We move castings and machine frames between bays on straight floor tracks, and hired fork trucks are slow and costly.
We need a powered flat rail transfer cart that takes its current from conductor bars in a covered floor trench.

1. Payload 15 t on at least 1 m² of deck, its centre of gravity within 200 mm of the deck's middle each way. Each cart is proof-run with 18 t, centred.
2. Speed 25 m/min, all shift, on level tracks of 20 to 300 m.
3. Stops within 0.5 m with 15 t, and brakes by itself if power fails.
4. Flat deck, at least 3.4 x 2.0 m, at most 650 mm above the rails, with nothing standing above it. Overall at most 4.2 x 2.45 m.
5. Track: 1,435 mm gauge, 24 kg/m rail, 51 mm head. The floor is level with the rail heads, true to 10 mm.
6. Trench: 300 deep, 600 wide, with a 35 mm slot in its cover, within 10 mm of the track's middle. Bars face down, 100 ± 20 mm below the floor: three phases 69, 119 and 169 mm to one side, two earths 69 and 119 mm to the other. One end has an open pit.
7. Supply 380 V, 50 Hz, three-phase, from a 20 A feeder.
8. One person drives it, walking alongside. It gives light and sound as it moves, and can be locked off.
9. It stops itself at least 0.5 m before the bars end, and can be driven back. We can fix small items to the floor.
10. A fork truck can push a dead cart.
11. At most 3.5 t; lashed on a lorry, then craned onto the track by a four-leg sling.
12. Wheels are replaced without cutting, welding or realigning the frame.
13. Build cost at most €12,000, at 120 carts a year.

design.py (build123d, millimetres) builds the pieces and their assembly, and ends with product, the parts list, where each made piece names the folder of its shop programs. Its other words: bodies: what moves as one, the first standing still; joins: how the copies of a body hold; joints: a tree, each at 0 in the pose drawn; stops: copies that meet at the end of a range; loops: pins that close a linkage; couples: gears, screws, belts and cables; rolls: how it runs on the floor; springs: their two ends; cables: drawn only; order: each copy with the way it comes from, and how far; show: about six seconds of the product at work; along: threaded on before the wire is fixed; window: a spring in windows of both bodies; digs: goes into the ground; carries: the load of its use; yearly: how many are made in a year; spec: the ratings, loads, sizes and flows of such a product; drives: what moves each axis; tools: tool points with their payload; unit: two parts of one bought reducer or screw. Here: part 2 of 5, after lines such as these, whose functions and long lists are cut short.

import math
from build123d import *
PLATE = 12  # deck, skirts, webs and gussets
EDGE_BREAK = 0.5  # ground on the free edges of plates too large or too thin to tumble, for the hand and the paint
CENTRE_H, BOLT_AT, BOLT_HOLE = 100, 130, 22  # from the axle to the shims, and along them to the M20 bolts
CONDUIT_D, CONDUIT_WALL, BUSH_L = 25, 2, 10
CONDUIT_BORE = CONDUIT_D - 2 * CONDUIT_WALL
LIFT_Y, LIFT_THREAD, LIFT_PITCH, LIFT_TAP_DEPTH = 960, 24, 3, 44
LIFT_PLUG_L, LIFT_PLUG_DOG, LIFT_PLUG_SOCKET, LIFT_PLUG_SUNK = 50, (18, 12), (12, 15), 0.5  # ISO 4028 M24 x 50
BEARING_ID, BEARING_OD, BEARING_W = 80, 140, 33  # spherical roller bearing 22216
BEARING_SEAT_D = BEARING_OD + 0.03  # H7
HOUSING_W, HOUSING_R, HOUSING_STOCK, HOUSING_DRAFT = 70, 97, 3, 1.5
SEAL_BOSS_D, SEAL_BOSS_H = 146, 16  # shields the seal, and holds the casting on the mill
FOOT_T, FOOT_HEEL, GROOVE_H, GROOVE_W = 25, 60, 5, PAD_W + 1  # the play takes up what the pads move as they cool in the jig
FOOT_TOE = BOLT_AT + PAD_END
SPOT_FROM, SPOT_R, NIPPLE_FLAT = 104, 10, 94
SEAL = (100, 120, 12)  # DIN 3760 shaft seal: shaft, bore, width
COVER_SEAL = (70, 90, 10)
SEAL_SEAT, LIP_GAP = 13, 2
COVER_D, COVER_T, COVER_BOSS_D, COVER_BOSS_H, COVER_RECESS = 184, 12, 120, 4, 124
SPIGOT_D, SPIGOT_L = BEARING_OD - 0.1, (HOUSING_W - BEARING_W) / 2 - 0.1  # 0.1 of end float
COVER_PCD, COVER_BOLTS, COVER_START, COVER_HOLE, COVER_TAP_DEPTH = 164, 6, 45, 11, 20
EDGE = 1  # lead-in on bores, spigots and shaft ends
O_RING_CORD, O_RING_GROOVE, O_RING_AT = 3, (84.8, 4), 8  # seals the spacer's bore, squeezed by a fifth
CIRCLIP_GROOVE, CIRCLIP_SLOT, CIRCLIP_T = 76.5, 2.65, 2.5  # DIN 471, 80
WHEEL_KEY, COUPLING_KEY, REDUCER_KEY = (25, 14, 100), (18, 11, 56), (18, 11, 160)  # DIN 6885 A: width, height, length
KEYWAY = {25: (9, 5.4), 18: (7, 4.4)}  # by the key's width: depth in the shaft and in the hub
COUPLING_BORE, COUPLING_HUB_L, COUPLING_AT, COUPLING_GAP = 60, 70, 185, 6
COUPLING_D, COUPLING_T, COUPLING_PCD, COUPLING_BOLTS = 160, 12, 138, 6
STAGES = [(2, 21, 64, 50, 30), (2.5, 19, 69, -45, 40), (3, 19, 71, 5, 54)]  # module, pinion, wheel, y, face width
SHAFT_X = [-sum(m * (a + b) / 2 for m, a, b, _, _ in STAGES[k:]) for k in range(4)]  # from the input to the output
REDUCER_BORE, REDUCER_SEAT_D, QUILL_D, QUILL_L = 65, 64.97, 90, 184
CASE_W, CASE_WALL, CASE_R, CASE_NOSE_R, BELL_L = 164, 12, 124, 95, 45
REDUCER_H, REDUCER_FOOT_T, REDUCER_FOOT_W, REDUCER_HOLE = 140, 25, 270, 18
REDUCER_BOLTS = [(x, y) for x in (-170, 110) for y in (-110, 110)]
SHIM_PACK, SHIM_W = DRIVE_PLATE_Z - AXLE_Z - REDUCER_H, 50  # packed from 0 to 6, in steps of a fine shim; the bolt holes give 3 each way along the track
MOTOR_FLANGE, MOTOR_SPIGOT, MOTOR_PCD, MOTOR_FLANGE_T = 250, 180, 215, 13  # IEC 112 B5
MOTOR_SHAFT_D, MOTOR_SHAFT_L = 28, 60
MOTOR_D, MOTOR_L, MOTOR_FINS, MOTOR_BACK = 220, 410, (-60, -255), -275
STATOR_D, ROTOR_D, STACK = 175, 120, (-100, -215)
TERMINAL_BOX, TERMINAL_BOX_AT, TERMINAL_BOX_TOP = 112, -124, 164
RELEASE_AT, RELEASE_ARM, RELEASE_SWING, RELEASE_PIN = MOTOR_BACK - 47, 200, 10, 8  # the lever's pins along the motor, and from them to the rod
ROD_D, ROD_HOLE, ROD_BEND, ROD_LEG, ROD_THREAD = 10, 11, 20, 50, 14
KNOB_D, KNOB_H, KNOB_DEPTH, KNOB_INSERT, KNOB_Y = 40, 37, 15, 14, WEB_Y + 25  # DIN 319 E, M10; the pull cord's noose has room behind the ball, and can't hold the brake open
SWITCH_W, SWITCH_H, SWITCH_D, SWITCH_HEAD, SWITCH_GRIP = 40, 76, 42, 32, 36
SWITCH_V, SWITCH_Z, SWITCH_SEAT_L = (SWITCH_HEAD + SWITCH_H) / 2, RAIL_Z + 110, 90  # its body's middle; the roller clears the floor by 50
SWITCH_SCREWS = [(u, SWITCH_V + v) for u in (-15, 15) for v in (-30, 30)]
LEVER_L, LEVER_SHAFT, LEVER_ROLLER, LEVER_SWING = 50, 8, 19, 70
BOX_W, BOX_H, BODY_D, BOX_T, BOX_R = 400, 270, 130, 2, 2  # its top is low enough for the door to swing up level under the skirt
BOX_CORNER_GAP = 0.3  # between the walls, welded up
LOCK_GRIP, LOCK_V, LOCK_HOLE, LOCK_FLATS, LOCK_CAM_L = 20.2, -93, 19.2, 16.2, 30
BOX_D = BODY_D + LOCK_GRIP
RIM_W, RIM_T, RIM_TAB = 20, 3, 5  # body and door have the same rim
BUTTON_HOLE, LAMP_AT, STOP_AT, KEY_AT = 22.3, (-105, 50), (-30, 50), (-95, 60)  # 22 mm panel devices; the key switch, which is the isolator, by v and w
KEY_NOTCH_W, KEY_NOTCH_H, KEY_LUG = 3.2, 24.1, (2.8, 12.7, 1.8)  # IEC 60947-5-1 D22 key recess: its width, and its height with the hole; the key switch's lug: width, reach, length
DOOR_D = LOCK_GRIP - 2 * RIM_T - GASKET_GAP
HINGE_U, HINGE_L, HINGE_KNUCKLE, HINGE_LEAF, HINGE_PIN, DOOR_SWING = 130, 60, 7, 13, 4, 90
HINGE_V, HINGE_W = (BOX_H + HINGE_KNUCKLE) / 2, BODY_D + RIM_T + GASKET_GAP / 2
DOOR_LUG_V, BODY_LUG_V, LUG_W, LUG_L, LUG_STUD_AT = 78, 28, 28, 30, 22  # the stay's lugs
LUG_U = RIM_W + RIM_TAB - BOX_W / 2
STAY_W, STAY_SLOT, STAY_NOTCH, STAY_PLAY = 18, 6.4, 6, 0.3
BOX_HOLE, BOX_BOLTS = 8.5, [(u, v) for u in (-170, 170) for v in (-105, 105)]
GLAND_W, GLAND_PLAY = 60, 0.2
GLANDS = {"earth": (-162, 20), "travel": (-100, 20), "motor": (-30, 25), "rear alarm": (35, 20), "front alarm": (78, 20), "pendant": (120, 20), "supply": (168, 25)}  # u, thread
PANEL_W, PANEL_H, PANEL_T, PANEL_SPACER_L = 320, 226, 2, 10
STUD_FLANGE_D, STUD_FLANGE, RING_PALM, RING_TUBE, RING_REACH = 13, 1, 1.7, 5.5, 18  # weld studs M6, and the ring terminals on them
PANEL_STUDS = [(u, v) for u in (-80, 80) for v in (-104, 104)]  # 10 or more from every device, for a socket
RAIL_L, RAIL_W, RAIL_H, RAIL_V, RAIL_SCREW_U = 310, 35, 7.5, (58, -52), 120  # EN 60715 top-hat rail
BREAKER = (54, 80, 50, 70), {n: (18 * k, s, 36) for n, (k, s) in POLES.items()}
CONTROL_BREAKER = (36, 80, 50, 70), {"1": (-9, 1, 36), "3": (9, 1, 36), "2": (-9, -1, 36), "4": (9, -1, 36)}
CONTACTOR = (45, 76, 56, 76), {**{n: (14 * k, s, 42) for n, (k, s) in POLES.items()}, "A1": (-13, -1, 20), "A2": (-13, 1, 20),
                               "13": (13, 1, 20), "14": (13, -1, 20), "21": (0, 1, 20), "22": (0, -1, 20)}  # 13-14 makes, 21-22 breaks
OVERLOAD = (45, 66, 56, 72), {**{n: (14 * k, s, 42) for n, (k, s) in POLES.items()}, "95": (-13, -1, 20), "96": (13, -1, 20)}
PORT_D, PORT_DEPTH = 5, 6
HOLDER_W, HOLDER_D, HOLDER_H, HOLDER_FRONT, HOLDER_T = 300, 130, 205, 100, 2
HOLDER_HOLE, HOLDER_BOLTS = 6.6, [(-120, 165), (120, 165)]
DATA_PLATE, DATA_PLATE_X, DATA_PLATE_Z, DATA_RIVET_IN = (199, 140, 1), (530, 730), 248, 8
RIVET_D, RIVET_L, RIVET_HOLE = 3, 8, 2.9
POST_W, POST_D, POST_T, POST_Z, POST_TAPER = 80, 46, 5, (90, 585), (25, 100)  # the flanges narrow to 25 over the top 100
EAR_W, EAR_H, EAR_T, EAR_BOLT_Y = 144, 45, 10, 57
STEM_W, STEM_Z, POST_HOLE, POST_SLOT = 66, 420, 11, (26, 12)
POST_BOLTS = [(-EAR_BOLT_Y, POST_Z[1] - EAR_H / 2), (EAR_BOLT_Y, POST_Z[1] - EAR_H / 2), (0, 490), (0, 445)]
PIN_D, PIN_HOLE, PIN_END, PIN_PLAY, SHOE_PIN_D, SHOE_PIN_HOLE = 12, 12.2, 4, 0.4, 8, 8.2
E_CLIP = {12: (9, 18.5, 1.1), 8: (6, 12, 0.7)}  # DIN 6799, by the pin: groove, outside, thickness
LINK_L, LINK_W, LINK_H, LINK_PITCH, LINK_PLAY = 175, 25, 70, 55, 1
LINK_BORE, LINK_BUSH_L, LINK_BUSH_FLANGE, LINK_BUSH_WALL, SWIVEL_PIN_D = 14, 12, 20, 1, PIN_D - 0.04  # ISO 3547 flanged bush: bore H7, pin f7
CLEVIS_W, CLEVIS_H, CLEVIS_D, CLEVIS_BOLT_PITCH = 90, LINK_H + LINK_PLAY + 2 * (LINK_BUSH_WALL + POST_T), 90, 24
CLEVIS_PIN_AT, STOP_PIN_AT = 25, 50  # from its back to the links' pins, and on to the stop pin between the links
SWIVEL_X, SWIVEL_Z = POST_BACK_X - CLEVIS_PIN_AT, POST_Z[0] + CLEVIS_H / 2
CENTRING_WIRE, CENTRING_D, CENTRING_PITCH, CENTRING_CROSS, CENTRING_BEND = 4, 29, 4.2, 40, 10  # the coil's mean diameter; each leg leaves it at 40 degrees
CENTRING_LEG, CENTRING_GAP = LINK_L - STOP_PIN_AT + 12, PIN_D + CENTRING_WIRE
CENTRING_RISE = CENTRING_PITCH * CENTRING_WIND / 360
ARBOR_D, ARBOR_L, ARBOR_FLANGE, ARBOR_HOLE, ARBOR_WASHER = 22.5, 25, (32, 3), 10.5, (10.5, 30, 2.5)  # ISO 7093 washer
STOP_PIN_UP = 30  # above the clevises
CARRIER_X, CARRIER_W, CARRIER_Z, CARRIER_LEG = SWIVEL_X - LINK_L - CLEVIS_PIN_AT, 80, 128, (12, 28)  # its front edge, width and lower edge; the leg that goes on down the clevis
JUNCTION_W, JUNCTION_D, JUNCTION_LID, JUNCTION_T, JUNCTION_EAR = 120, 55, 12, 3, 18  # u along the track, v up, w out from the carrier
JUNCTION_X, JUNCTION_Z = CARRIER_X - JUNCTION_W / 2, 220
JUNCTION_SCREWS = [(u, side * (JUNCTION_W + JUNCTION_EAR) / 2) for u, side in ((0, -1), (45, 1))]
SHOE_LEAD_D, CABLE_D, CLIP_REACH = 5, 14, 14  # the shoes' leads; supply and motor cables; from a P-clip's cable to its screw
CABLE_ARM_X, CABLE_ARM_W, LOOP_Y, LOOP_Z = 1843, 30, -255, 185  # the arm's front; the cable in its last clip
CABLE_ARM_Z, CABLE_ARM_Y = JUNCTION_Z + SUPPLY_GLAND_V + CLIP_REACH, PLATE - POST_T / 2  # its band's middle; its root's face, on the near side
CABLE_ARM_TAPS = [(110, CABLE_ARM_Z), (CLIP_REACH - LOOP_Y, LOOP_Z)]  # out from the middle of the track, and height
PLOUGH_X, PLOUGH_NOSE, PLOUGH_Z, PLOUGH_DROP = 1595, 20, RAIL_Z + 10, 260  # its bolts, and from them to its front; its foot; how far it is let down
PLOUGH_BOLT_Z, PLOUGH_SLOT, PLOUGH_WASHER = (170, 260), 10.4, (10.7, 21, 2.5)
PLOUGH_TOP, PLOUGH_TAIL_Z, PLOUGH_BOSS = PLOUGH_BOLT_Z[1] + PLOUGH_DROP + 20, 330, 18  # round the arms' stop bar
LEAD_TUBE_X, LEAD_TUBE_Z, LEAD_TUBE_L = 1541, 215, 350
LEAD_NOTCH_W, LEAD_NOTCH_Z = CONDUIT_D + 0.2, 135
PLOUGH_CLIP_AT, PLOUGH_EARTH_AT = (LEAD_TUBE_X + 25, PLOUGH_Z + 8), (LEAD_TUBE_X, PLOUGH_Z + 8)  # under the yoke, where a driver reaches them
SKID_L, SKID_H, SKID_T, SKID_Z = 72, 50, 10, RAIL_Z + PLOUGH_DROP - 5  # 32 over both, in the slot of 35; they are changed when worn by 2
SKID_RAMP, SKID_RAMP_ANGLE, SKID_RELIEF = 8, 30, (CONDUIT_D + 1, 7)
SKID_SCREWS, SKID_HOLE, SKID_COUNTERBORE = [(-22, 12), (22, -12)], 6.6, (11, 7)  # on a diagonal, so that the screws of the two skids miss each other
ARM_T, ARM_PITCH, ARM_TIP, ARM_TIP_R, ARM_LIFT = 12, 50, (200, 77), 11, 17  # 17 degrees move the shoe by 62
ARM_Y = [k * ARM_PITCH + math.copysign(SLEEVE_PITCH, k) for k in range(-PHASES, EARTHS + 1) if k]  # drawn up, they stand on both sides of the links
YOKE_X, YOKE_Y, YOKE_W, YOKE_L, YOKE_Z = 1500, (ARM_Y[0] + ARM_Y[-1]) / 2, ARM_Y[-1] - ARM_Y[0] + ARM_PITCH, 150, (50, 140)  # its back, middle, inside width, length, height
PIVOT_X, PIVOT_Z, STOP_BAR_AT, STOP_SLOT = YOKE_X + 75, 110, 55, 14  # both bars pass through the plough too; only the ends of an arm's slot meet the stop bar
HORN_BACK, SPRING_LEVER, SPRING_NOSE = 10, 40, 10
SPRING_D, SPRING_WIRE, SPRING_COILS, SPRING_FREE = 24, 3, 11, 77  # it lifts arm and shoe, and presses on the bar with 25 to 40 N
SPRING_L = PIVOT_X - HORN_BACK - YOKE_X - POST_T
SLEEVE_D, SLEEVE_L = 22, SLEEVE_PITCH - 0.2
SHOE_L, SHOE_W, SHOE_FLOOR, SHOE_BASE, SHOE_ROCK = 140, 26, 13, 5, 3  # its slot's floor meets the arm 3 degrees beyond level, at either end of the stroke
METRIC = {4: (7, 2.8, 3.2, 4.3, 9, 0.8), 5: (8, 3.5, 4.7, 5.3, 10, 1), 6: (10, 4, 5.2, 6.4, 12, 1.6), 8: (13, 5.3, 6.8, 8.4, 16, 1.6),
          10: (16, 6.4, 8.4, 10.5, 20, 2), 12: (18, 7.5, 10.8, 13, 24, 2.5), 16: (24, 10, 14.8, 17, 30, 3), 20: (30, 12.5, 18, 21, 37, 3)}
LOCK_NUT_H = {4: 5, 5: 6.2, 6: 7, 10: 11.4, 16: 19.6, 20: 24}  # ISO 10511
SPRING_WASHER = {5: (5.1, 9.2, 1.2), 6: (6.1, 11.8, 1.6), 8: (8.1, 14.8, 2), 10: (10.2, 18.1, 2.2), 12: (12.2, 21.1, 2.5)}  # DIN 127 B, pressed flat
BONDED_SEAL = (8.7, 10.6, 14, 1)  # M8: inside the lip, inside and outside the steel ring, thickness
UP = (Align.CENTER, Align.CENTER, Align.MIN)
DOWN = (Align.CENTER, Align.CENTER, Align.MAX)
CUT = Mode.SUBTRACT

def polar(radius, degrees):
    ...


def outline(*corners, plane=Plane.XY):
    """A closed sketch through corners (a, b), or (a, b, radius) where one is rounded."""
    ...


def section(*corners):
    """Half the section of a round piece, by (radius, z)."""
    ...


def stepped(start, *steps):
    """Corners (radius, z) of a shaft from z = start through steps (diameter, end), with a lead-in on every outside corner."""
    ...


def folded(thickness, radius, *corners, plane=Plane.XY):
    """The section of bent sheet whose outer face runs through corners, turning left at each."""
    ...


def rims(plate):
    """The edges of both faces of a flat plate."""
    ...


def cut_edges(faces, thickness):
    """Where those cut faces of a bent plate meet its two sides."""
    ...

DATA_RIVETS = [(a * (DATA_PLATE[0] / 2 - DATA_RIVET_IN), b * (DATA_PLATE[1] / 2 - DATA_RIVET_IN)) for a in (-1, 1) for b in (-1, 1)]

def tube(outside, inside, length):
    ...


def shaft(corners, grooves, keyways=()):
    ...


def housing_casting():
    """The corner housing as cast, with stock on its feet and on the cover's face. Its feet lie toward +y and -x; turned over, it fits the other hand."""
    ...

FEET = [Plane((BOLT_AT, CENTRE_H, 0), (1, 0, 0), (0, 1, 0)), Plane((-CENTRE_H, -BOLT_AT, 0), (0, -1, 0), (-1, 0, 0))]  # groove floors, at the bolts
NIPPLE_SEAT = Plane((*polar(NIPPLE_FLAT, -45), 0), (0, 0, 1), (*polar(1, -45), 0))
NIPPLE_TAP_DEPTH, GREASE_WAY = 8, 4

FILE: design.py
def make_bearing_housing():
    bore, seal, lip, face, shoulder = BEARING_SEAT_D / 2, SEAL[1] / 2, SEAL[0] / 2 + LIP_GAP, HOUSING_W / 2, -BEARING_W / 2
    with BuildPart() as housing:
        add(housing_casting())
        split(bisect_by=Plane.XY.offset(face), keep=Keep.BOTTOM)
        revolve(section((0, -face - SEAL_BOSS_H), (lip, -face - SEAL_BOSS_H), (lip, shoulder - SEAL_SEAT), (seal, shoulder - SEAL_SEAT), (seal, shoulder),
                        (bore, shoulder), (bore, face - EDGE), (bore + EDGE, face), (0, face)), Axis.Z, mode=CUT)
        for foot in FEET:
            with Locations(foot):
                Box(4 * FOOT_TOE, GROOVE_W, FOOT_T, align=UP, mode=CUT)
                with Locations((0, 0, GROOVE_H)):
                    Box(4 * FOOT_TOE, 2 * HOUSING_W, FOOT_T, align=UP, mode=CUT)
                Hole(BOLT_HOLE / 2, FOOT_T + 1)
        spot = CENTRE_H - FOOT_T - SPOT_R
        with BuildSketch():  # faces under the bolt heads
            SlotCenterPoint((FOOT_TOE, spot), (SPOT_FROM, spot), 2 * SPOT_R)
            SlotCenterPoint((-spot, -FOOT_TOE), (-spot, -SPOT_FROM), 2 * SPOT_R)
        extrude(amount=face, both=True, mode=CUT)
        with Locations(NIPPLE_SEAT):
            Box(2 * HOUSING_W, HOUSING_R, FOOT_T, align=UP, mode=CUT)
            Hole(10 / 2, NIPPLE_TAP_DEPTH)
            Hole(9 / 2, NIPPLE_TAP_DEPTH + 4)
            Hole(GREASE_WAY / 2, NIPPLE_FLAT - bore + 2)
        with Locations((0, 0, face)):
            with PolarLocations(COVER_PCD / 2, COVER_BOLTS, COVER_START):
                Hole(10 / 2, COVER_TAP_DEPTH)
                Hole(8.5 / 2, COVER_TAP_DEPTH + 5)
    return housing.part


def cover_outline():
    """From the spigot's end round the flange to the boss."""
    spigot, flange, boss = SPIGOT_D / 2, COVER_D / 2, COVER_BOSS_D / 2
    return [(spigot - EDGE, -SPIGOT_L), (spigot, EDGE - SPIGOT_L), (spigot, 0), (flange, 0), (flange, COVER_T - EDGE), (flange - EDGE, COVER_T),
            (boss + COVER_BOSS_H, COVER_T), (boss, COVER_T + COVER_BOSS_H)]


def make_blind_cover():
    with BuildPart() as cover:
        revolve(section((0, 0), (COVER_RECESS / 2, 0, 0.4), (COVER_RECESS / 2, -SPIGOT_L), *cover_outline(), (0, COVER_T + COVER_BOSS_H)), Axis.Z)
        with PolarLocations(COVER_PCD / 2, COVER_BOLTS, COVER_START):
            Hole(COVER_HOLE / 2)
    return cover.part


COVER_SEAL_SEAT = COVER_SEAL[2] + 0.5


def make_open_cover():
    bore = COVER_SEAL[1] / 2
    with BuildPart() as cover:
        add(make_blind_cover())
        revolve(section((0, 0), (bore + EDGE, 0), (bore, EDGE), (bore, COVER_SEAL_SEAT), (0, COVER_SEAL_SEAT)), Axis.Z, mode=CUT)
        Hole(COVER_SEAL[0] / 2 + LIP_GAP)
    return cover.part


# ======== Control box, holder and data plates

def tray(depth):
    """Sheet with four walls folded up. Its corners are drawn open, without the welds that shut them"""
    bend = BOX_T + BOX_R
    with BuildPart() as sheet:
        for across, along, plane in ((BOX_W, BOX_H, Plane.XZ), (BOX_H, BOX_W, Plane.YZ)):
            extrude(folded(BOX_T, BOX_R, (-across / 2, depth), (-across / 2, 0), (across / 2, 0), (across / 2, depth), plane=plane), along / 2 - bend, both=True)
            for side in (-1, 1):  # above the bends the walls run on into the corners
                inner, outer = side * (across / 2 - BOX_T), side * across / 2
                extrude(outline((inner, bend), (outer, bend), (outer, depth), (inner, depth), plane=plane), along / 2 - BOX_T - BOX_CORNER_GAP, both=True)
    return sheet.part


def key_switch_hole():
    """Its recess, toward +y, takes the switch's lug"""
    with BuildSketch() as hole:
        Circle(BUTTON_HOLE / 2)
        Rectangle(KEY_NOTCH_W, KEY_NOTCH_H - BUTTON_HOLE / 2, align=(Align.CENTER, Align.MIN))
    return hole.sketch


def make_box_body():
    with BuildPart() as body:
        add(tray(BODY_D))
        with Locations(*BOX_BOLTS):
            Hole(BOX_HOLE / 2)
        for u, thread in GLANDS.values():
            with Locations(Location((u, BOX_H / 2, GLAND_W), (-90, 0, 0))):
                Hole((thread + GLAND_PLAY) / 2, BOX_T)
        with BuildSketch(Location((BOX_W / 2, *KEY_AT), (0, 90, 0))):
            add(key_switch_hole())
        extrude(amount=-BOX_T, mode=CUT)
    return body.part


def make_box_rim():
    with BuildPart() as rim:
        with BuildSketch():
            RectangleRounded(BOX_W, BOX_H, BOX_T)
            RectangleRounded(BOX_W - 2 * RIM_W, BOX_H - 2 * RIM_W, 5, mode=CUT)
            with Locations((LUG_U - RIM_TAB, BODY_LUG_V), (LUG_U - RIM_TAB, -DOOR_LUG_V)):  # for the stay's lugs; the door's rim is turned over
                Rectangle(2 * RIM_TAB, LUG_W)
        extrude(amount=RIM_T)
    return rim.part


def make_stay_lug():
    """About its stud; its root lies toward +y."""
    half, nose = LUG_W / 2, LUG_STUD_AT - LUG_L
    with BuildPart() as lug:
        extrude(outline((-half, nose, 6), (half, nose, 6), (half, LUG_STUD_AT), (-half, LUG_STUD_AT)), RIM_T)
    return lug.part


DOOR_STUD = Vector(LUG_U + RIM_T, DOOR_LUG_V, BOX_D - BOX_T - LUG_STUD_AT)
BODY_STUD = Vector(LUG_U + RIM_T, BODY_LUG_V, BODY_D + RIM_T - LUG_STUD_AT)
STAY_SHUT = (BODY_STUD - DOOR_STUD).length
HINGE_AT = Vector(0, HINGE_V, HINGE_W)
STAY_OPEN = (BODY_STUD - HINGE_AT - (DOOR_STUD - HINGE_AT).rotate(Axis.X, -DOOR_SWING)).length


def make_door_stay():
    """It swings on the door's stud, at the origin. The slot's end stops the door level, just under the skirt; there its notch drops over the body's stud and props the door open."""
    half, end = STAY_W / 2, STAY_OPEN - (STAY_SLOT - 6) / 2
    with BuildPart() as stay:
        extrude(outline((-half, -half, 8), (end + half, -half, 8), (end + half, half + STAY_NOTCH, 8), (end - half, half + STAY_NOTCH, 8), (end - 3 * half, half, 8), (-half, half, 8)), RIM_T)
        with BuildSketch():
            Circle(STAY_SLOT / 2)
            SlotCenterPoint(((STAY_SHUT - 3 + end) / 2, 0), (end, 0), STAY_SLOT)
            SlotCenterPoint((end, STAY_NOTCH / 2), (end, STAY_NOTCH), STAY_SLOT)
        extrude(amount=RIM_T, mode=CUT)
    return stay.part


def door_holes():
    """As seen from inside the door, so that u runs the other way."""
    with BuildSketch() as holes:
        with Locations((0, LOCK_V)):
            Circle(LOCK_HOLE / 2)
            Rectangle(LOCK_FLATS, LOCK_HOLE, mode=Mode.INTERSECT)
        with Locations(*[(-u, v) for u, v in (LAMP_AT, STOP_AT)]):
            Circle(BUTTON_HOLE / 2)
    return holes.sketch


def make_box_door():
    with BuildPart() as door:
        add(tray(DOOR_D))
        extrude(door_holes(), BOX_T, dir=(0, 0, 1), mode=CUT)
    return door.part


RAIL_SCREWS = [(u, v) for v in RAIL_V for u in (-RAIL_SCREW_U, RAIL_SCREW_U)]


def make_gear_panel():
    with BuildPart() as panel:
        with BuildSketch():
            RectangleRounded(PANEL_W, PANEL_H, 5)
        extrude(amount=PANEL_T)
        for d, places in ((7, PANEL_STUDS), (4.5, RAIL_SCREWS)):
            with Locations(*places):
                Hole(d / 2)
    return panel.part


HOLDER_KNEE = (HOLDER_D, HOLDER_H - HOLDER_FRONT)
HOLDER_WRAP_W = HOLDER_W - 2 * HOLDER_T


def make_holder():
    """Back, sloping floor and front from one strip; y is up and z out from the web."""
    with BuildPart() as holder:
        extrude(folded(HOLDER_T, HOLDER_T, (0, HOLDER_H), (0, 0), HOLDER_KNEE, (HOLDER_D, HOLDER_H), plane=Plane.ZY), HOLDER_WRAP_W / 2, both=True)
        with Locations(*HOLDER_BOLTS):
            Hole(HOLDER_HOLE / 2, HOLDER_T)
    return holder.part


def make_holder_side():
    with BuildPart() as side:
        extrude(outline((0, HOLDER_H), (0, 0, 2 * HOLDER_T), (*HOLDER_KNEE, 2 * HOLDER_T), (HOLDER_D, HOLDER_H)), HOLDER_T)
    return side.part


def make_data_plate():
    with BuildPart() as plate:
        with BuildSketch():
            RectangleRounded(*DATA_PLATE[:2], 2)
            with Locations(*DATA_RIVETS):
                Circle(RIVET_D / 2 + 0.2, mode=CUT)
        extrude(amount=DATA_PLATE[2])
        chamfer(plate.faces().sort_by(Axis.Z)[-1].outer_wire().edges(), EDGE_BREAK)
    return plate.part


# ======== Collector

def u_bend(width, depth, low, high):
    """A channel of POST_T sheet along y, its back on z = 0."""
    with BuildPart() as bent:
        extrude(folded(POST_T, POST_T, (-width / 2, depth), (-width / 2, 0), (width / 2, 0), (width / 2, depth), plane=Plane.XZ.offset(-low)), high - low, dir=(0, 1, 0))
    return bent.part


def channel_ends(bent):
    """The cut faces of such a channel: its two ends, and the rims of its flanges."""
    return [face for face in bent.faces() if any(abs(edge.length - POST_T) < 0.01 for edge in face.edges())]


CLEVIS_BOLTS = [(0, SWIVEL_Z + side * CLEVIS_BOLT_PITCH / 2) for side in (-1, 1)]


def make_collector_post():
    top = POST_Z[1]
    with BuildPart() as post:
        add(u_bend(POST_W, POST_D, *POST_Z))
        extrude(outline((top - POST_TAPER[1], POST_D), (top, POST_TAPER[0]), (top, POST_D), plane=Plane.YZ), POST_W, both=True, mode=CUT)
        chamfer(cut_edges(channel_ends(post), POST_T), EDGE_BREAK)
        with Locations(*POST_BOLTS[2:], *CLEVIS_BOLTS):
            Hole(POST_HOLE / 2)
    return post.part


def make_ear_plate():
    top = POST_Z[1]
    half = [(STEM_W / 2, STEM_Z), (STEM_W / 2, top - EAR_H, 5), (EAR_W / 2, top - EAR_H, 3), (EAR_W / 2, top, 3)]
    with BuildPart() as plate:
        extrude(outline(*half, *[(-c[0], *c[1:]) for c in reversed(half)]), EAR_T)
        with Locations(*POST_BOLTS):
            Hole(POST_HOLE / 2)
    return plate.part


CLEVIS_PINS = [(-LINK_PITCH / 2, CLEVIS_PIN_AT), (LINK_PITCH / 2, CLEVIS_PIN_AT), (0, CLEVIS_PIN_AT + STOP_PIN_AT)]  # across, and from the back


def make_clevis():
    """One is bolted to the post, and the other welded to the carrier plate."""
    with BuildPart() as clevis:
        add(u_bend(CLEVIS_H, CLEVIS_D, -CLEVIS_W / 2, CLEVIS_W / 2))
        with Locations((-CLEVIS_BOLT_PITCH / 2, 0), (CLEVIS_BOLT_PITCH / 2, 0)):
            Hole(POST_HOLE / 2)
        with Locations(*[Location((0, *pin), (0, 90, 0)) for pin in CLEVIS_PINS]):
            Hole(PIN_HOLE / 2)
        with Locations(Location((0, 0, CLEVIS_PIN_AT), (0, 90, 0))):
            Hole(ARBOR_HOLE / 2)
    return clevis.part


def make_swivel_block():
    """One of the two parallel links."""
    with BuildPart() as block:
        Box(LINK_L + LINK_W, LINK_W, LINK_H)
        with GridLocations(LINK_L, 0, 2, 1):
            Hole(LINK_BORE / 2)
        chamfer(block.edges().filter_by(GeomType.CIRCLE), LINK_BUSH_WALL)
    return block.part


CARRIER_TAPS = {10: [(PLOUGH_X, z) for z in PLOUGH_BOLT_Z], 5: [(JUNCTION_X + u, JUNCTION_Z + v) for u, v in JUNCTION_SCREWS]}


def make_carrier_plate():
    back, top, (leg_w, leg_h) = CARRIER_X - CARRIER_W, JUNCTION_Z + JUNCTION_W / 2 + JUNCTION_EAR, CARRIER_LEG
    with BuildPart() as plate:
        extrude(outline((back, CARRIER_Z, 6), (CARRIER_X - 2 * leg_w, CARRIER_Z, 10), (CARRIER_X - leg_w, CARRIER_Z - leg_h), (CARRIER_X, CARRIER_Z - leg_h),
                        (CARRIER_X, top, 6), (back, top, 6)), PLATE)
        for d, places in CARRIER_TAPS.items():
            with Locations(*places):
                Hole(d / 2)
    return plate.part


def make_cable_arm():
    """Its long leg lies on z = 0, and its short one is welded to the carrier plate's front edge."""
    end, half = CABLE_ARM_TAPS[1][0], CABLE_ARM_W / 2
    with BuildPart() as arm:
        extrude(folded(POST_T, POST_T, (CABLE_ARM_Y, CABLE_ARM_X - CARRIER_X), (CABLE_ARM_Y, 0), (end, 0), plane=Plane.XZ.offset(-CABLE_ARM_Z)), half, both=True)
        extrude(cable_arm_leg(), POST_T)
        with Locations(*CABLE_ARM_TAPS):
            Hole(5 / 2)
    return arm.part


def cable_arm_leg():
    """The end of the band, where it turns down."""
    (x, low), half = CABLE_ARM_TAPS[1], CABLE_ARM_W / 2
    return outline((x - 2 * half, CABLE_ARM_Z + half), (x - 2 * half, CABLE_ARM_Z - half), (x - half, CABLE_ARM_Z - half, 10), (x - half, low - half, 6), (x + half, low - half, 6),
                   (x + half, CABLE_ARM_Z + half, 10))


SKID_TAPS = [(LEAD_TUBE_X + side * u, SKID_Z + v) for side in (1, -1) for u, v in SKID_SCREWS]
PLOUGH_BARS = [(PIVOT_X, PIVOT_Z), (PIVOT_X + STOP_BAR_AT, PIVOT_Z)]


def make_plough():
    """Its foot is welded to the yoke's back and carries both bars between the arms, so that the springs bow neither."""
    blade, front, heel, toe, (low, high) = LEAD_TUBE_X + CONDUIT_D / 2, PLOUGH_X + PLOUGH_NOSE, YOKE_X + POST_T, PIVOT_X + STOP_BAR_AT + PLOUGH_BOSS, PLOUGH_BOLT_Z
    tail = blade - LEAD_NOTCH_W
    with BuildPart() as plate:
        extrude(outline((heel, PLOUGH_Z), (PIVOT_X + 5, PLOUGH_Z, 10), (toe, PIVOT_Z - PLOUGH_BOSS, 20), (toe, PIVOT_Z + PLOUGH_BOSS, 20), (front, YOKE_Z[1] + 10, 20), (front, PLOUGH_TOP, 10),
                        (blade, PLOUGH_TOP), (blade, LEAD_NOTCH_Z, 10), (tail, LEAD_NOTCH_Z, 10), (tail, PLOUGH_TAIL_Z), (heel, PLOUGH_TAIL_Z, 15)), PLATE)
        chamfer(rims(plate), EDGE_BREAK)
        with BuildSketch():
            with Locations((PLOUGH_X, (low + high + PLOUGH_DROP) / 2)):
                SlotOverall(high - low + PLOUGH_DROP + PLOUGH_SLOT, PLOUGH_SLOT, rotation=90)  # its ends meet the M10 bolts
        extrude(amount=PLATE, mode=CUT)
        for d, places in ((PIN_HOLE, PLOUGH_BARS), (6, SKID_TAPS), (5, [PLOUGH_CLIP_AT])):
            with Locations(*places):
                Hole(d / 2)
    return plate.part

def make_wear_skid():
    """It bridges the lead tube from tail to blade, and rubs on the edge of the cover's slot."""
    half, land, nose = SKID_L / 2, SKID_L / 2 - SKID_RAMP, SKID_T - SKID_RAMP * math.tan(math.radians(SKID_RAMP_ANGLE))
    with BuildPart() as skid:
        extrude(outline((-half, 0), (half, 0), (half, nose), (land, SKID_T), (-land, SKID_T), (-half, nose), plane=Plane.XZ), SKID_H / 2, both=True)
        Box(SKID_RELIEF[0], SKID_H, SKID_RELIEF[1], align=UP, mode=CUT)
        with Locations(*[(u, v, SKID_T) for u, v in SKID_SCREWS]):
            CounterBoreHole(SKID_HOLE / 2, SKID_COUNTERBORE[0] / 2, SKID_COUNTERBORE[1])
    return skid.part


def make_lead_tube():
    return tube(CONDUIT_D, CONDUIT_BORE, LEAD_TUBE_L)


YOKE_BARS = [(PIVOT_Z, PIVOT_X - YOKE_X), (PIVOT_Z, PIVOT_X - YOKE_X + STOP_BAR_AT)]  # height, and distance from the back
SPRING_Z = PIVOT_Z - SPRING_LEVER
SPRING_SEATS = [(y - YOKE_Y, SPRING_Z) for y in ARM_Y]


def make_yoke():
    with BuildPart() as yoke:
        add(u_bend(YOKE_W + 2 * POST_T, YOKE_L, *YOKE_Z))
        chamfer(cut_edges(channel_ends(yoke), POST_T), EDGE_BREAK)
        with Locations(*[Location((0, *bar), (0, 90, 0)) for bar in YOKE_BARS]):
            Hole(PIN_HOLE / 2)
        with Locations(*SPRING_SEATS):
            Hole(POST_HOLE / 2)
    return yoke.part


SHOE_RANGE = [-ARM_LIFT - SHOE_ROCK, SHOE_ROCK]


def make_collector_arm():
    """A bell crank about the origin: the spring bears on its horn, and the stop bar runs in its slot.
    Its back and its toe lie under the floor of the shoe's slot, and end the shoe's rocking either way."""
    def at_tip(along, up, rock):
        return tuple(Vector(*ARM_TIP) + Vector(along, up).rotate(Axis.Z, -rock))[:2]

    low, high, nose = -SPRING_LEVER - SPRING_NOSE / 2, -SPRING_LEVER + SPRING_NOSE / 2, -HORN_BACK - SPRING_NOSE
    (heel, toe), short = SHOE_RANGE, math.degrees((STOP_SLOT - PIN_HOLE) / 2 / STOP_BAR_AT)
    crown = at_tip(0, SHOE_FLOOR / math.cos(math.radians(toe - heel) / 2), (toe + heel) / 2)
    with BuildPart() as arm:
        extrude(outline((-18, 18, 14), (-18, -14, 4), (-HORN_BACK, -22, 4), (-HORN_BACK, high, 3.5), (nose, high, 2), (nose, low, 2), (-HORN_BACK, low, 3.5), (-HORN_BACK, -56, 3),
                        (8, -56, 6), (24, -20, 12), (72, -18, 20), (*at_tip(ARM_TIP_R, -ARM_TIP_R, toe), 20), (*at_tip(28, 0, toe), 6), (*at_tip(28, SHOE_FLOOR, toe), 2),
                        (*crown, 50), (*at_tip(-150, SHOE_FLOOR, heel), 100)), ARM_T)
        with BuildSketch():
            Circle(PIN_HOLE / 2)
            SlotArc(CenterArc((0, 0), STOP_BAR_AT, short, ARM_LIFT - 2 * short), STOP_SLOT)
            with Locations(ARM_TIP):
                Circle(SHOE_PIN_HOLE / 2)
        extrude(amount=ARM_T, mode=CUT)
    return arm.part


def pin_sizes(d, grip):
    """A pin with an E-clip groove at each end of its grip."""
    groove, _, thick = E_CLIP[round(d)]
    inner, outer = grip / 2 + PIN_PLAY, grip / 2 + PIN_PLAY + thick + 0.1
    return stepped(-outer - PIN_END, (d, outer + PIN_END)), [(groove, -outer, -inner), (groove, inner, outer)]


YOKE_BAR, SWIVEL_PIN, SHOE_PIN = (PIN_D, YOKE_W + 2 * POST_T), (SWIVEL_PIN_D, CLEVIS_H), (SHOE_PIN_D, SHOE_W)


def make_yoke_bar():
    return shaft(*pin_sizes(*YOKE_BAR))


def make_swivel_pin():
    return shaft(*pin_sizes(*SWIVEL_PIN))


def stop_pin_sizes():
    """It runs on above the clevis, between the legs of the centring spring."""
    corners, grooves = pin_sizes(PIN_D, CLEVIS_H)
    return stepped(corners[0][1], (PIN_D, CLEVIS_H / 2 + STOP_PIN_UP)), grooves


def make_stop_pin():
    return shaft(*stop_pin_sizes())


def make_shoe_pin():
    return shaft(*pin_sizes(*SHOE_PIN))


def make_arm_sleeve():
    return tube(SLEEVE_D, PIN_HOLE, SLEEVE_L)


def make_shoe_spring():
    return tube(SPRING_D, SPRING_D - 2 * SPRING_WIRE, SPRING_L)


CENTRING_ROOT = polar(CENTRING_D / 2, 90 - CENTRING_CROSS)  # where the lower leg leaves the coil
CENTRING_SLANT = (CENTRING_ROOT[1] + CENTRING_GAP / 2) / math.sin(math.radians(CENTRING_CROSS))
CENTRING_KNEE = CENTRING_ROOT[0] + CENTRING_SLANT * math.cos(math.radians(CENTRING_CROSS))
CENTRING_TIPS = [(CENTRING_LEG, -CENTRING_GAP / 2, CENTRING_WIRE / 2), (CENTRING_LEG, CENTRING_GAP / 2, CENTRING_WIRE / 2 + CENTRING_RISE)]


def make_centring_spring():
    """It stands on z = 0, with its legs toward +x. Its close-wound coil is drawn as a ring"""
    with BuildPart() as spring:
        add(tube(CENTRING_D + CENTRING_WIRE, CENTRING_D - CENTRING_WIRE, CENTRING_RISE + CENTRING_WIRE))
        for side, (x, y, z) in zip((1, -1), CENTRING_TIPS):
            with BuildLine() as leg:
                FilletPolyline((x, y, z), (CENTRING_KNEE, y, z), (CENTRING_ROOT[0], side * CENTRING_ROOT[1], z), radius=CENTRING_BEND)
            with BuildSketch(Plane((x, y, z), z_dir=(1, 0, 0))):
                Circle(CENTRING_WIRE / 2)
            sweep(path=leg.wire())
    return spring.part


def make_spring_arbor():
    bore, shank, (flange, low) = ARBOR_HOLE / 2, ARBOR_D / 2, ARBOR_FLANGE
    with BuildPart() as arbor:
        revolve(section((bore, 0), (flange / 2, 0), (flange / 2, low), (shank, low), (shank, ARBOR_L - EDGE), (shank - EDGE, ARBOR_L), (bore, ARBOR_L)), Axis.Z)
    return arbor.part


# ======== Bought: fasteners

def hexagon(flats, height):
    with BuildPart() as nut:
        with BuildSketch():
            RegularPolygon(flats / 2, 6, major_radius=False)
        extrude(amount=height)
        bevel = 0.062 * flats
        revolve(section((0, 0), (flats / 2, 0), (0.58 * flats, bevel), (0.58 * flats, height - bevel), (flats / 2, height), (0, height)), Axis.Z, mode=Mode.INTERSECT)
    return nut.part


def make_bolt(d, length):
    with BuildPart() as bolt:
        Cylinder(d / 2, length, align=DOWN)
        chamfer(bolt.edges().group_by(Axis.Z)[0], 0.6)
        add(hexagon(*METRIC[d][:2]))
    return bolt.part


def make_lifting_plug():
    """A set screw that seats its dog point on the floor of a lifting boss, just under the deck's face. It comes out for craning."""
    (dog, dog_l), (key, key_depth) = LIFT_PLUG_DOG, LIFT_PLUG_SOCKET
    with BuildPart() as plug:
        Cylinder(LIFT_THREAD / 2, LIFT_PLUG_L - dog_l, align=DOWN)
        chamfer(plug.edges().filter_by(GeomType.CIRCLE), EDGE)
        Cylinder(dog / 2, LIFT_PLUG_L, align=DOWN)
        with BuildSketch():
            RegularPolygon(key / 2, 6, major_radius=False)
        extrude(amount=-key_depth, mode=CUT)
    return plug.part


def make_nut(d):
    """A lock nut, with its nylon collar."""
    flats, _, height, *_ = METRIC[d]
    with BuildPart() as nut:
        add(hexagon(flats, height))
        with Locations((0, 0, height)):
            Cone(0.47 * flats, 0.4 * flats, LOCK_NUT_H[d] - height, align=UP)
        Hole(d / 2)
    return nut.part


def make_spring_washer(d):
    bore, outside, thick = SPRING_WASHER[d]
    with BuildPart() as washer:
        add(tube(outside, bore, thick))
        with Locations(Location((outside / 2, 0, thick / 2), (30, 0, 0))):
            Box(outside / 2, 0.5, 4 * thick, mode=CUT)
    return washer.part


def make_wedge_washer():
    """Its two halves are drawn as one"""
    bore, outside, thick = PLOUGH_WASHER
    return tube(outside, bore, thick)


def make_bonded_seal_ring():
    return tube(BONDED_SEAL[2], BONDED_SEAL[1], BONDED_SEAL[3])


def make_bonded_seal_lip():
    """Free, it stands 0.15 out of its ring on both sides."""
    bore, ring, thick = BONDED_SEAL[0] / 2, BONDED_SEAL[1] / 2, BONDED_SEAL[3]
    half = [(bore, 0.3), (bore + 0.25, -0.15), (bore + 0.5, -0.15), (ring, 0)]
    with BuildPart() as lip:
        revolve(section(*half, *[(r, thick - z) for r, z in reversed(half)]), Axis.Z)
    return lip.part


def make_washer(d):
    bore, outside, thick = METRIC[d][3:]
    return tube(outside, bore, thick)


def make_large_washer():
    bore, outside, thick = ARBOR_WASHER
    return tube(outside, bore, thick)


def make_round_screw(d, length, head, height, socket=0):
    """A pan head, or with a socket a button head or, as high as its thread is thick, a cap screw."""
    with BuildPart() as screw:
        Cylinder(head / 2, height, align=UP)
        fillet(screw.edges().group_by(Axis.Z)[-1], (0.1 if height == d else 0.85 if socket else 0.5) * height)
        Cylinder(d / 2, length, align=DOWN)
        chamfer(screw.edges().group_by(Axis.Z)[0], 0.1 * d)
        with BuildSketch(Plane.XY.offset(height)):
            if socket:
                RegularPolygon(socket / 2, 6, major_radius=False)
            else:
                Rectangle(d, d / 5)
                Rectangle(d / 5, d)
        extrude(amount=-height / 2, mode=CUT)
    return screw.part


def make_drive_rivet():
    shank = (RIVET_D + RIVET_HOLE) / 4  # half way up its knurl
    with BuildPart() as rivet:
        revolve(section((0, -RIVET_L), (1, -RIVET_L), (shank, 1 - RIVET_L), (shank, 0), (2.8, 0), (2.8, 1.8, 1.6), (0, 1.8)), Axis.Z)
    return rivet.part


def make_weld_stud(length):
    with BuildPart() as stud:
        Cylinder(STUD_FLANGE_D / 2, STUD_FLANGE, align=UP)
        Cylinder(3, length, align=UP)
        chamfer(stud.edges().group_by(Axis.Z)[-1], 0.6)
    return stud.part


def make_panel_spacer():
    return tube(12, 6.4, PANEL_SPACER_L)


def make_ring_terminal():
    """Its wire leaves along +x."""
    with BuildPart() as lug:
        extrude(outline((-5, -5, 4.5), (5, -5), (RING_REACH - 8, -2), (RING_REACH - 4, -2), (RING_REACH - 4, 2), (RING_REACH - 8, 2), (5, 5), (-5, 5, 4.5)), RING_PALM)
        Hole(3.2)
        with Locations(Location((RING_REACH, 0, RING_TUBE / 2), (0, 90, 0))):
            Cylinder(RING_TUBE / 2, 8, align=DOWN)
            Hole(1.9, 7)
    return lug.part


def make_key(width, height, length):
    with BuildPart() as key:
        with BuildSketch():
            SlotOverall(length, width)
        extrude(amount=height)
        chamfer(key.edges().group_by(Axis.Z)[0] + key.edges().group_by(Axis.Z)[-1], 0.5)
    return key.part


def make_circlip():
    inner = CIRCLIP_GROOVE / 2
    with BuildPart() as ring:
        with BuildSketch():
            with Locations((0, 1.5)):
                Circle(inner + 6)
            with Locations((0, -inner)):
                RectangleRounded(22, 16, 2)
            Circle(inner, mode=CUT)
            Rectangle(9, 2 * inner, align=(Align.CENTER, Align.MAX), mode=CUT)
            with Locations((-7.5, -inner - 4), (7.5, -inner - 4)):
                Circle(1.5, mode=CUT)
        extrude(amount=CIRCLIP_T)
    return ring.part


def make_e_clip(pin):
    groove, outside, thick = E_CLIP[pin]
    with BuildPart() as clip:
        with BuildSketch():
            Circle(outside / 2)
            Circle(groove / 2, mode=CUT)
            Rectangle(outside, 0.84 * groove, align=(Align.MIN, Align.CENTER), mode=CUT)
        extrude(amount=thick)
    return clip.part


CLIP_T = 2
CLIP_H = CABLE_D / 2 + CLIP_T


def make_p_clip(d):
    """The origin is under its screw, and the cable runs along y. Band and liner are drawn as one"""
    outer = d / 2 + CLIP_T
    with BuildPart() as clip:
        with BuildSketch(Plane.XZ):
            with Locations((-CLIP_REACH, outer)):
                Circle(outer)
            with Locations((-CLIP_REACH, 0)):
                Rectangle(CLIP_REACH + 6, CLIP_T, align=Align.MIN)
            with Locations((-CLIP_REACH, outer)):
                Circle(d / 2 + 0.1, mode=CUT)
        extrude(amount=6, both=True)
        Hole(5.3 / 2)
    return clip.part


# ======== Bought: bearings, seals and couplings

RACE_R, ROLLER_R, ROLLER_L, ROLLER_TILT, ROLLERS = 63.5, 7.5, 12, 8.5, 16


def make_bearing_outer_ring():
    with BuildPart() as ring:
        Cylinder(BEARING_OD / 2, BEARING_W)
        chamfer(ring.edges().filter_by(GeomType.CIRCLE), 2)
        Sphere(RACE_R, mode=CUT)
        outer = BEARING_OD / 2
        revolve(section((outer, -3), (outer, 3), (outer - 1, 2), (outer - 1, -2)), Axis.Z, mode=CUT)  # the grease groove, and its holes
        with PolarLocations(outer, 3):
            Cylinder(1.5, BEARING_W, rotation=(0, 90, 0), mode=CUT)
    return ring.part


def make_bearing_inner_ring():
    """Its two rows of barrel rollers are drawn as one piece with it"""
    bore, half, end = BEARING_ID / 2, BEARING_W / 2, ROLLER_L / 2
    orbit, row = polar(RACE_R - ROLLER_R - 0.05, ROLLER_TILT)
    with BuildPart() as roller:
        revolve(section((0, -end), (ROLLER_R - 0.6, -end), (ROLLER_R, 0), (ROLLER_R - 0.6, end), (0, end)), Axis.Z)
    with BuildPart() as ring:
        revolve(section((bore, 2 - half), (bore + 2, -half), (bore + 7.5, -half), (bore + 10, 0), (bore + 7.5, half), (bore + 2, half), (bore, half - 2)), Axis.Z)
        for side in (-1, 1):
            with PolarLocations(orbit, ROLLERS, side * 90 / ROLLERS):
                with Locations(Location((0, 0, side * row), (0, -side * ROLLER_TILT, 0))):
                    add(roller.part)
    return ring.part


def make_link_bush():
    """Its flange stands on z = 0."""
    bore, seat, low = PIN_D / 2, LINK_BORE / 2, LINK_BUSH_WALL - LINK_BUSH_L
    with BuildPart() as bush:
        revolve(section((bore, low), (seat - 0.2, low), (seat, low + 0.6), (seat, 0), (LINK_BUSH_FLANGE / 2, 0), (LINK_BUSH_FLANGE / 2, LINK_BUSH_WALL), (bore, LINK_BUSH_WALL, 0.9)), Axis.Z)
    return bush.part


def make_shaft_seal(d, outside, width):
    """Its air side lies on z = 0."""
    r, h = d / 2, (outside - d) / 2
    shape = [(0.93, 0), (1, 0.1), (1, 0.9), (0.93, 1), (0.75, 1), (0.72, 0.28), (0.36, 0.28), (0.42, 0.66), (0.36, 0.95), (0.27, 0.95), (0, 0.72), (0.24, 0.28), (0.26, 0)]
    with BuildPart() as seal:
        revolve(section(*[(r + a * h, b * width) for a, b in shape]), Axis.Z)
    return seal.part


def make_o_ring():
    with BuildPart() as ring:
        Torus((BEARING_ID + O_RING_CORD) / 2, O_RING_CORD / 2)
    return ring.part


def make_grease_nipple():
    with BuildPart() as nipple:
        revolve(section((0, -5.5), (4.4, -5.5), (5, -4.9), (5, 1), (3, 1), (3, 3.5), (2.45, 4.4), (2.45, 5.8), (3.25, 6.8), (3.25, 7.9), (1.6, 10.5), (0, 10.5)), Axis.Z)
        add(hexagon(11, 3))
        Hole(1)
    return nipple.part


def coupling_half(*back):
    """The flange's face lies on z = 0; back runs from the flange's root to the hub."""
    bore, low = COUPLING_BORE / 2, COUPLING_GAP / 2
    high = low + COUPLING_HUB_L
    with BuildPart() as half:
        revolve(section((bore, low + EDGE), (bore + EDGE, low), (48, low), (48, 0), (COUPLING_D / 2, 0), (COUPLING_D / 2, COUPLING_T, 1), *back,
                        (44, high, 2), (bore + EDGE, high), (bore, high - EDGE)), Axis.Z)
        Box(bore + KEYWAY[COUPLING_KEY[0]][1], COUPLING_KEY[0], 2 * high, align=(Align.MIN, Align.CENTER, Align.CENTER), mode=CUT)
        with PolarLocations(COUPLING_PCD / 2, COUPLING_BOLTS):
            Hole(10.2 / 2)
    return half.part


def make_coupling_half():
    """Keyed hub and sleeve, which mesh by crowned teeth, are drawn as one"""
    return coupling_half((55, COUPLING_T, 1), (55, 54, 6), (44, 54))


def make_rigid_half():
    """Hub and flange in one piece."""
    return coupling_half((44, COUPLING_T, 5))


# ======== Bought: reducer and brake motor. The reducer lies flat: y is up, and its input faces -z.

JOURNALS = [32, 30, 45, QUILL_D]


def make_reducer_case():
    half, nose = CASE_W / 2, SHAFT_X[0]
    with BuildPart() as case:
        for wall, mode in ((0, Mode.ADD), (CASE_WALL, CUT)):
            with BuildSketch():
                Circle(CASE_R - wall)
                with Locations((nose, 0)):
                    Circle(CASE_NOSE_R - wall)
                make_hull()
            extrude(amount=half - wall, both=True, mode=mode)
        for x in {x for x, _ in REDUCER_BOLTS}:  # two feet, each on a rib
            with Locations((x, REDUCER_H - REDUCER_FOOT_T / 2, 0)):
                Box(SHIM_W, REDUCER_FOOT_T, REDUCER_FOOT_W)
            extrude(outline((x - 20, REDUCER_H), (x - 20, 103 - max(x - 20, 0) / 3), (x + 12, 103 - max(x + 12, 0) / 2.4), (x + 20, REDUCER_H)), half, both=True)
        for x, d in zip(SHAFT_X, JOURNALS):  # bearing covers, with their screws
            with Locations((x, 0, half), *([Location((x, 0, -half), (180, 0, 0))] if x != nose else [])):
                Cylinder(d / 2 + 23, 5, align=UP)
                with PolarLocations(d / 2 + 15, 4, 45):
                    Cylinder(5.5, 9, align=UP)
        with Locations(Location((nose, 0, -half), (180, 0, 0))):  # the motor's bell
            Cone(50, 85, BELL_L - 15, align=UP)
            with Locations((0, 0, BELL_L)):
                Cylinder(MOTOR_FLANGE / 2, 16, align=DOWN)
                Hole(MOTOR_SPIGOT / 2 + 0.02, 5)
                Hole(23.1, BELL_L + CASE_WALL)
                with PolarLocations(MOTOR_PCD / 2, 4, 45):
                    Hole(12 / 2, 16)
        for x, d in zip(SHAFT_X, JOURNALS):
            with Locations((x, 0)):
                Cylinder(d / 2 + 0.05, CASE_W if x else QUILL_L, mode=CUT)
        with Locations(*[Location((x, REDUCER_H, z), (-90, 0, 0)) for x, z in REDUCER_BOLTS]):
            Hole(REDUCER_HOLE / 2, REDUCER_FOOT_T)
    return case.part


def gear_shaft(k):
    """Shaft k of the reducer, with the wheel of the stage before and the pinion of its own as pitch cylinders."""
    gears = [(m * teeth[j] / 2 - 0.25, y, face) for j, n in ((1, k - 1), (0, k)) if 0 <= n < len(STAGES) for m, *teeth, y, face in [STAGES[n]]]
    with BuildPart() as gear:
        Cylinder(JOURNALS[k] / 2, QUILL_L if k == 3 else CASE_W - 0.2)
        for radius, y, face in gears:
            with Locations((0, 0, -y)):
                Cylinder(radius, face)
    return gear.part


def make_reducer_input():
    end = -CASE_W / 2 - BELL_L
    with BuildPart() as pinion:
        add(gear_shaft(0))
        with Locations((0, 0, end + 6)):
            Cylinder(23, BELL_L + 8, align=UP)
        with Locations((0, 0, CASE_WALL + 0.1 - CASE_W / 2)):  # a collar against the bearing
            Cylinder(26, 4, align=UP)
        with Locations((0, 0, end)):
            Cylinder(MOTOR_SHAFT_D / 2 + 0.01, MOTOR_SHAFT_L + 1, align=UP, mode=CUT)
            Box(MOTOR_SHAFT_D / 2 + 3.3, 8, MOTOR_SHAFT_L - 3, align=(Align.MAX, Align.CENTER, Align.MIN), mode=CUT)
    return pinion.part


def make_reducer_second_shaft():
    return gear_shaft(1)


def make_reducer_third_shaft():
    return gear_shaft(2)


def make_reducer_output():
    with BuildPart() as quill:
        add(gear_shaft(3))
        with Locations((0, 0, CASE_W / 2 - CASE_WALL - 0.1)):  # collars against the bearings
            Cylinder(QUILL_D / 2 + 3, CASE_W - 2 * CASE_WALL - 0.2, align=DOWN)
        Hole(REDUCER_BORE / 2)
        Box(REDUCER_BORE / 2 + KEYWAY[REDUCER_KEY[0]][1], REDUCER_KEY[0], QUILL_L, align=(Align.MIN, Align.CENTER, Align.CENTER), mode=CUT)
    return quill.part


MOTOR_GLAND_Y, MOTOR_GLAND_H, BRAKE_PORT_Y = 133, 22, 125


def make_motor_frame():
    """The flange's face lies on z = 0, and the terminal box toward +y."""
    front, back = MOTOR_FINS
    with BuildPart() as frame:
        with BuildSketch(Plane.XY.offset(front)):
            Circle(0.44 * MOTOR_D)
            with PolarLocations(0.46 * MOTOR_D, 36):
                Rectangle(0.08 * MOTOR_D, 4)
        extrude(amount=back - front)
        revolve(section((0, 4), (MOTOR_SPIGOT / 2, 4), (MOTOR_SPIGOT / 2, 0), (MOTOR_FLANGE / 2, 0), (MOTOR_FLANGE / 2, -MOTOR_FLANGE_T), (88, -MOTOR_FLANGE_T, 4), (88, front + 5),
                        (0.44 * MOTOR_D, front), (0.44 * MOTOR_D, back), (MOTOR_D / 2 - 2, back), (MOTOR_D / 2 - 2, back - 10), (80, MOTOR_BACK), (0, MOTOR_BACK)), Axis.Z)
        with PolarLocations(MOTOR_PCD / 2, 4, 45):
            Hole(15 / 2, MOTOR_FLANGE_T)
        with Locations(Location((0, TERMINAL_BOX_TOP, TERMINAL_BOX_AT), (-90, 0, 0))):
            Box(TERMINAL_BOX, TERMINAL_BOX, TERMINAL_BOX_TOP - 75, align=DOWN)
            Box(TERMINAL_BOX + 4, TERMINAL_BOX + 4, 8, align=DOWN)
            with GridLocations(TERMINAL_BOX - 14, TERMINAL_BOX - 14, 2, 2):
                Cylinder(4, 3, align=UP)
        with Locations(Location((TERMINAL_BOX / 2 + MOTOR_GLAND_H, MOTOR_GLAND_Y, TERMINAL_BOX_AT), (0, 90, 0))):
            Cylinder(15, MOTOR_GLAND_H, align=DOWN)
            Hole(CABLE_D / 2 + 0.2, 2 * MOTOR_GLAND_H)
        with Locations(Location((0, BRAKE_PORT_Y, TERMINAL_BOX_AT - TERMINAL_BOX / 2), (180, 0, 0))):
            Hole(3.2, 10)
        revolve(section((0, 4), (15.05, 4), (15.05, -25), (75, -25), (STATOR_D / 2, front), (STATOR_D / 2, back), (15.05, back), (15.05, MOTOR_BACK), (0, MOTOR_BACK)), Axis.Z, mode=CUT)
    return frame.part


def make_motor_stator():
    front, back = STACK
    bore = ROTOR_D / 2 + 0.3
    with BuildPart() as stator:  # the stack, and the winding's heads at both ends
        revolve(section((bore, front), (bore + 3, front), (bore + 3, front + 34, 8), (82, front + 34, 8), (82, front), (STATOR_D / 2, front),
                        (STATOR_D / 2, back), (82, back), (82, back - 34, 8), (bore + 3, back - 34, 8), (bore + 3, back), (bore, back)), Axis.Z)
    return stator.part


def make_motor_rotor():
    """Shaft with its key, cage, brake disc and fan."""
    front, back = STACK
    end, disc = MOTOR_SHAFT_D / 2, MOTOR_BACK - 0.1
    with BuildPart() as rotor:
        revolve(section((0, MOTOR_SHAFT_L), (end - EDGE, MOTOR_SHAFT_L), (end, MOTOR_SHAFT_L - EDGE), (end, 0), (15, 0), (15, -25.1), (19, -25.1), (19, front), (ROTOR_D / 2, front),
                        (ROTOR_D / 2, back), (19, back), (19, MOTOR_FINS[1] + 0.1), (15, MOTOR_FINS[1] + 0.1), (15, disc), (60, disc), (60, disc - 10), (15, disc - 10),
                        (15, 60 - MOTOR_L), (24, 60 - MOTOR_L), (24, 20 - MOTOR_L), (0, 20 - MOTOR_L)), Axis.Z)
        with BuildSketch(Plane((0, end + 3, MOTOR_SHAFT_L / 2), (0, 0, 1), (0, 1, 0))):
            SlotOverall(50, 8)
        extrude(amount=-7)
        with Locations((0, 0, 40 - MOTOR_L)):
            with PolarLocations(55, 7):
                Box(70, 3, 36)
    return rotor.part


def make_motor_brake():
    """Coil body and sprung armature, on three sleeves round the disc."""
    with BuildPart() as brake:
        revolve(section((21, -10.3), (73.5, -10.3), (73.5, -18), (60, -18), (60, -18.4), (74, -18.4), (74, -55, 2), (21, -55)), Axis.Z)
        with PolarLocations(66.5, 3, 30):
            Cylinder(5.5, 59, align=DOWN)
        with Locations(*[Location((side * 70, 0, RELEASE_AT - MOTOR_BACK), (0, side * 90, 0)) for side in (-1, 1)]):  # the release lever's pins
            Cylinder(RELEASE_PIN / 2, 16, align=UP)
    return brake.part


def make_release_lever():
    """A stirrup about the brake's pins. Pulled toward the fan, it draws the armature off the disc; let go, it springs back."""
    inner, thick, wide, eye = 78, 6, 8, 12
    half = [(inner + 2, wide), (RELEASE_ARM - 40, wide), (RELEASE_ARM - 20, eye), (RELEASE_ARM + 18, eye, 10)]
    with BuildPart() as lever:
        with BuildSketch():
            Circle(inner + thick)
            Circle(inner, mode=CUT)
            with Locations((0, -wide)):
                Rectangle(3 * inner, 2 * inner, align=(Align.CENTER, Align.MAX), mode=CUT)
        extrude(amount=wide, both=True)
        extrude(outline(*half, *[(c[0], -c[1], *c[2:]) for c in reversed(half)], plane=Plane.YZ), thick / 2, both=True)
        with BuildSketch(Plane.YZ):
            Circle(RELEASE_PIN / 2 + 0.05)
            with Locations((RELEASE_ARM + 1.5, 0)):
                SlotOverall(ROD_D + 6, ROD_D + 0.4)
        extrude(amount=inner + thick, both=True, mode=CUT)
    return lever.part


def make_release_knob():
    with BuildPart() as ball:
        with Locations((0, 0, KNOB_H - KNOB_D / 2)):
            Sphere(KNOB_D / 2)
        split(bisect_by=Plane.XY)
        Cylinder(KNOB_INSERT / 2, KNOB_DEPTH + 1.5, align=UP, mode=CUT)
    return ball.part


def make_knob_insert():
    with BuildPart() as insert:
        Cylinder(KNOB_INSERT / 2, KNOB_DEPTH + 1.5, align=UP)
        Cylinder(ROD_D / 2, KNOB_DEPTH, align=UP, mode=CUT)
    return insert.part


BRAKE_LEAD_Z = MOTOR_BACK - 24


def make_motor_cowl():
    outer, mouth = MOTOR_D / 2, MOTOR_FINS[1]
    with BuildPart() as cowl:
        revolve(section((0, -MOTOR_L), (outer, -MOTOR_L, 20), (outer, mouth), (outer - 2, mouth), (outer - 2, 2 - MOTOR_L, 18), (0, 2 - MOTOR_L)), Axis.Z)
        with BuildSketch(Plane.XY.offset(-MOTOR_L)):
            for radius in (80, 66, 52, 38, 24):
                Circle(radius + 4)
                Circle(radius - 4, mode=CUT)
            with PolarLocations(0, 3):
                Rectangle(MOTOR_D, 8, mode=CUT)
        extrude(amount=2, mode=CUT)
        with Locations(Location((0, outer, BRAKE_LEAD_Z), (-90, 0, 0))):
            Hole(6, 5)
        with Locations((0, outer, RELEASE_AT + 10)):  # for the release lever
            Box(10, 10, 41, align=DOWN, mode=CUT)
    return cowl.part


# ======== Bought: travel switch

SWITCH_ENTRY = Location((0, SWITCH_V + SWITCH_H / 2, SWITCH_D / 2), (-90, 0, 0))


def make_travel_switch():
    """Body, lid and head, about the lever's shaft."""
    with BuildPart() as body:
        with BuildSketch():
            RectangleRounded(SWITCH_HEAD, SWITCH_HEAD + 8, 3)
            with Locations((0, SWITCH_V)):
                RectangleRounded(SWITCH_W, SWITCH_H, 3)
        extrude(amount=SWITCH_D)
        with Locations((0, SWITCH_V, SWITCH_D)):
            Box(SWITCH_W - 2, 44, 1, align=UP)
        with Locations(*[(u, v, SWITCH_GRIP) for u, v in SWITCH_SCREWS]):
            Box(12, 12, SWITCH_D, align=UP, mode=CUT)
            Hole(5.3 / 2)
        with Locations((0, 0, SWITCH_D)):
            Hole(LEVER_SHAFT / 2 + 0.05, 20)
        with Locations(SWITCH_ENTRY):
            Hole(20 / 2, 16)
    return body.part


def make_travel_lever():
    """It hangs toward -y, and springs back from either side. Its roller is drawn as one with it"""
    with BuildPart() as lever:
        with Locations((0, 0, SWITCH_D - 19.9)):
            Cylinder(LEVER_SHAFT / 2, 24, align=UP)
        extrude(outline((9, 9, 8), (-9, 9, 8), (-6, -LEVER_L - 6, 5), (6, -LEVER_L - 6, 5), plane=Plane.XY.offset(SWITCH_D + 2)), 6)
        with Locations((0, -LEVER_L, SWITCH_D + 8)):
            Cylinder(3, 10, align=UP)
            with Locations((0, 0, 1)):
                Cylinder(LEVER_ROLLER / 2, 8, align=UP)
    return lever.part


# ======== Bought: what the control box carries

def switchgear(size, ports):
    """A device for a top-hat rail, whose front lies on z = 0: stepped body, clip, and a wire entry with its screw for each terminal"""
    width, height, shoulder, front = size
    nose, slot = height / 2 - 14, RAIL_W / 2 + 0.1
    half = [(slot, 0), (slot, -1.1), (slot - 0.7, -1.1), (slot, -4), (height / 2, -4), (height / 2, shoulder), (nose, shoulder), (nose, front)]
    with BuildPart() as device:
        extrude(outline(*half, *[(-a, b) for a, b in reversed(half)], plane=Plane.YZ), width / 2, both=True)
        for u, side, w in ports.values():
            with Locations(Location((u, side * height / 2, w), (-90 * side, 0, 0))):
                Hole(PORT_D / 2, PORT_DEPTH)
            with Locations((u, side * (height / 2 - 7), shoulder)):
                Hole(2.5, 3)
    return device.part


def breaker(size, ports):
    with BuildPart() as device:
        add(switchgear(size, ports))
        with Locations((0, 6, size[3])):
            Box(size[0] - 6, 7, 8, align=UP)  # the toggle bar
    return device.part


def make_main_breaker():
    return breaker(*BREAKER)


def make_control_breaker():
    return breaker(*CONTROL_BREAKER)


def make_contactor():
    with BuildPart() as device:
        add(switchgear(*CONTACTOR))
        with Locations((0, 0, CONTACTOR[0][3])):
            Box(16, 10, 3, align=UP)  # the contact carrier
    return device.part


def make_overload_relay():
    with BuildPart() as device:
        add(switchgear(*OVERLOAD))
        with Locations((-9, 0, OVERLOAD[0][3]), (11, 0, OVERLOAD[0][3])):
            Cylinder(6, 3, align=UP)  # dial and reset button
    return device.part
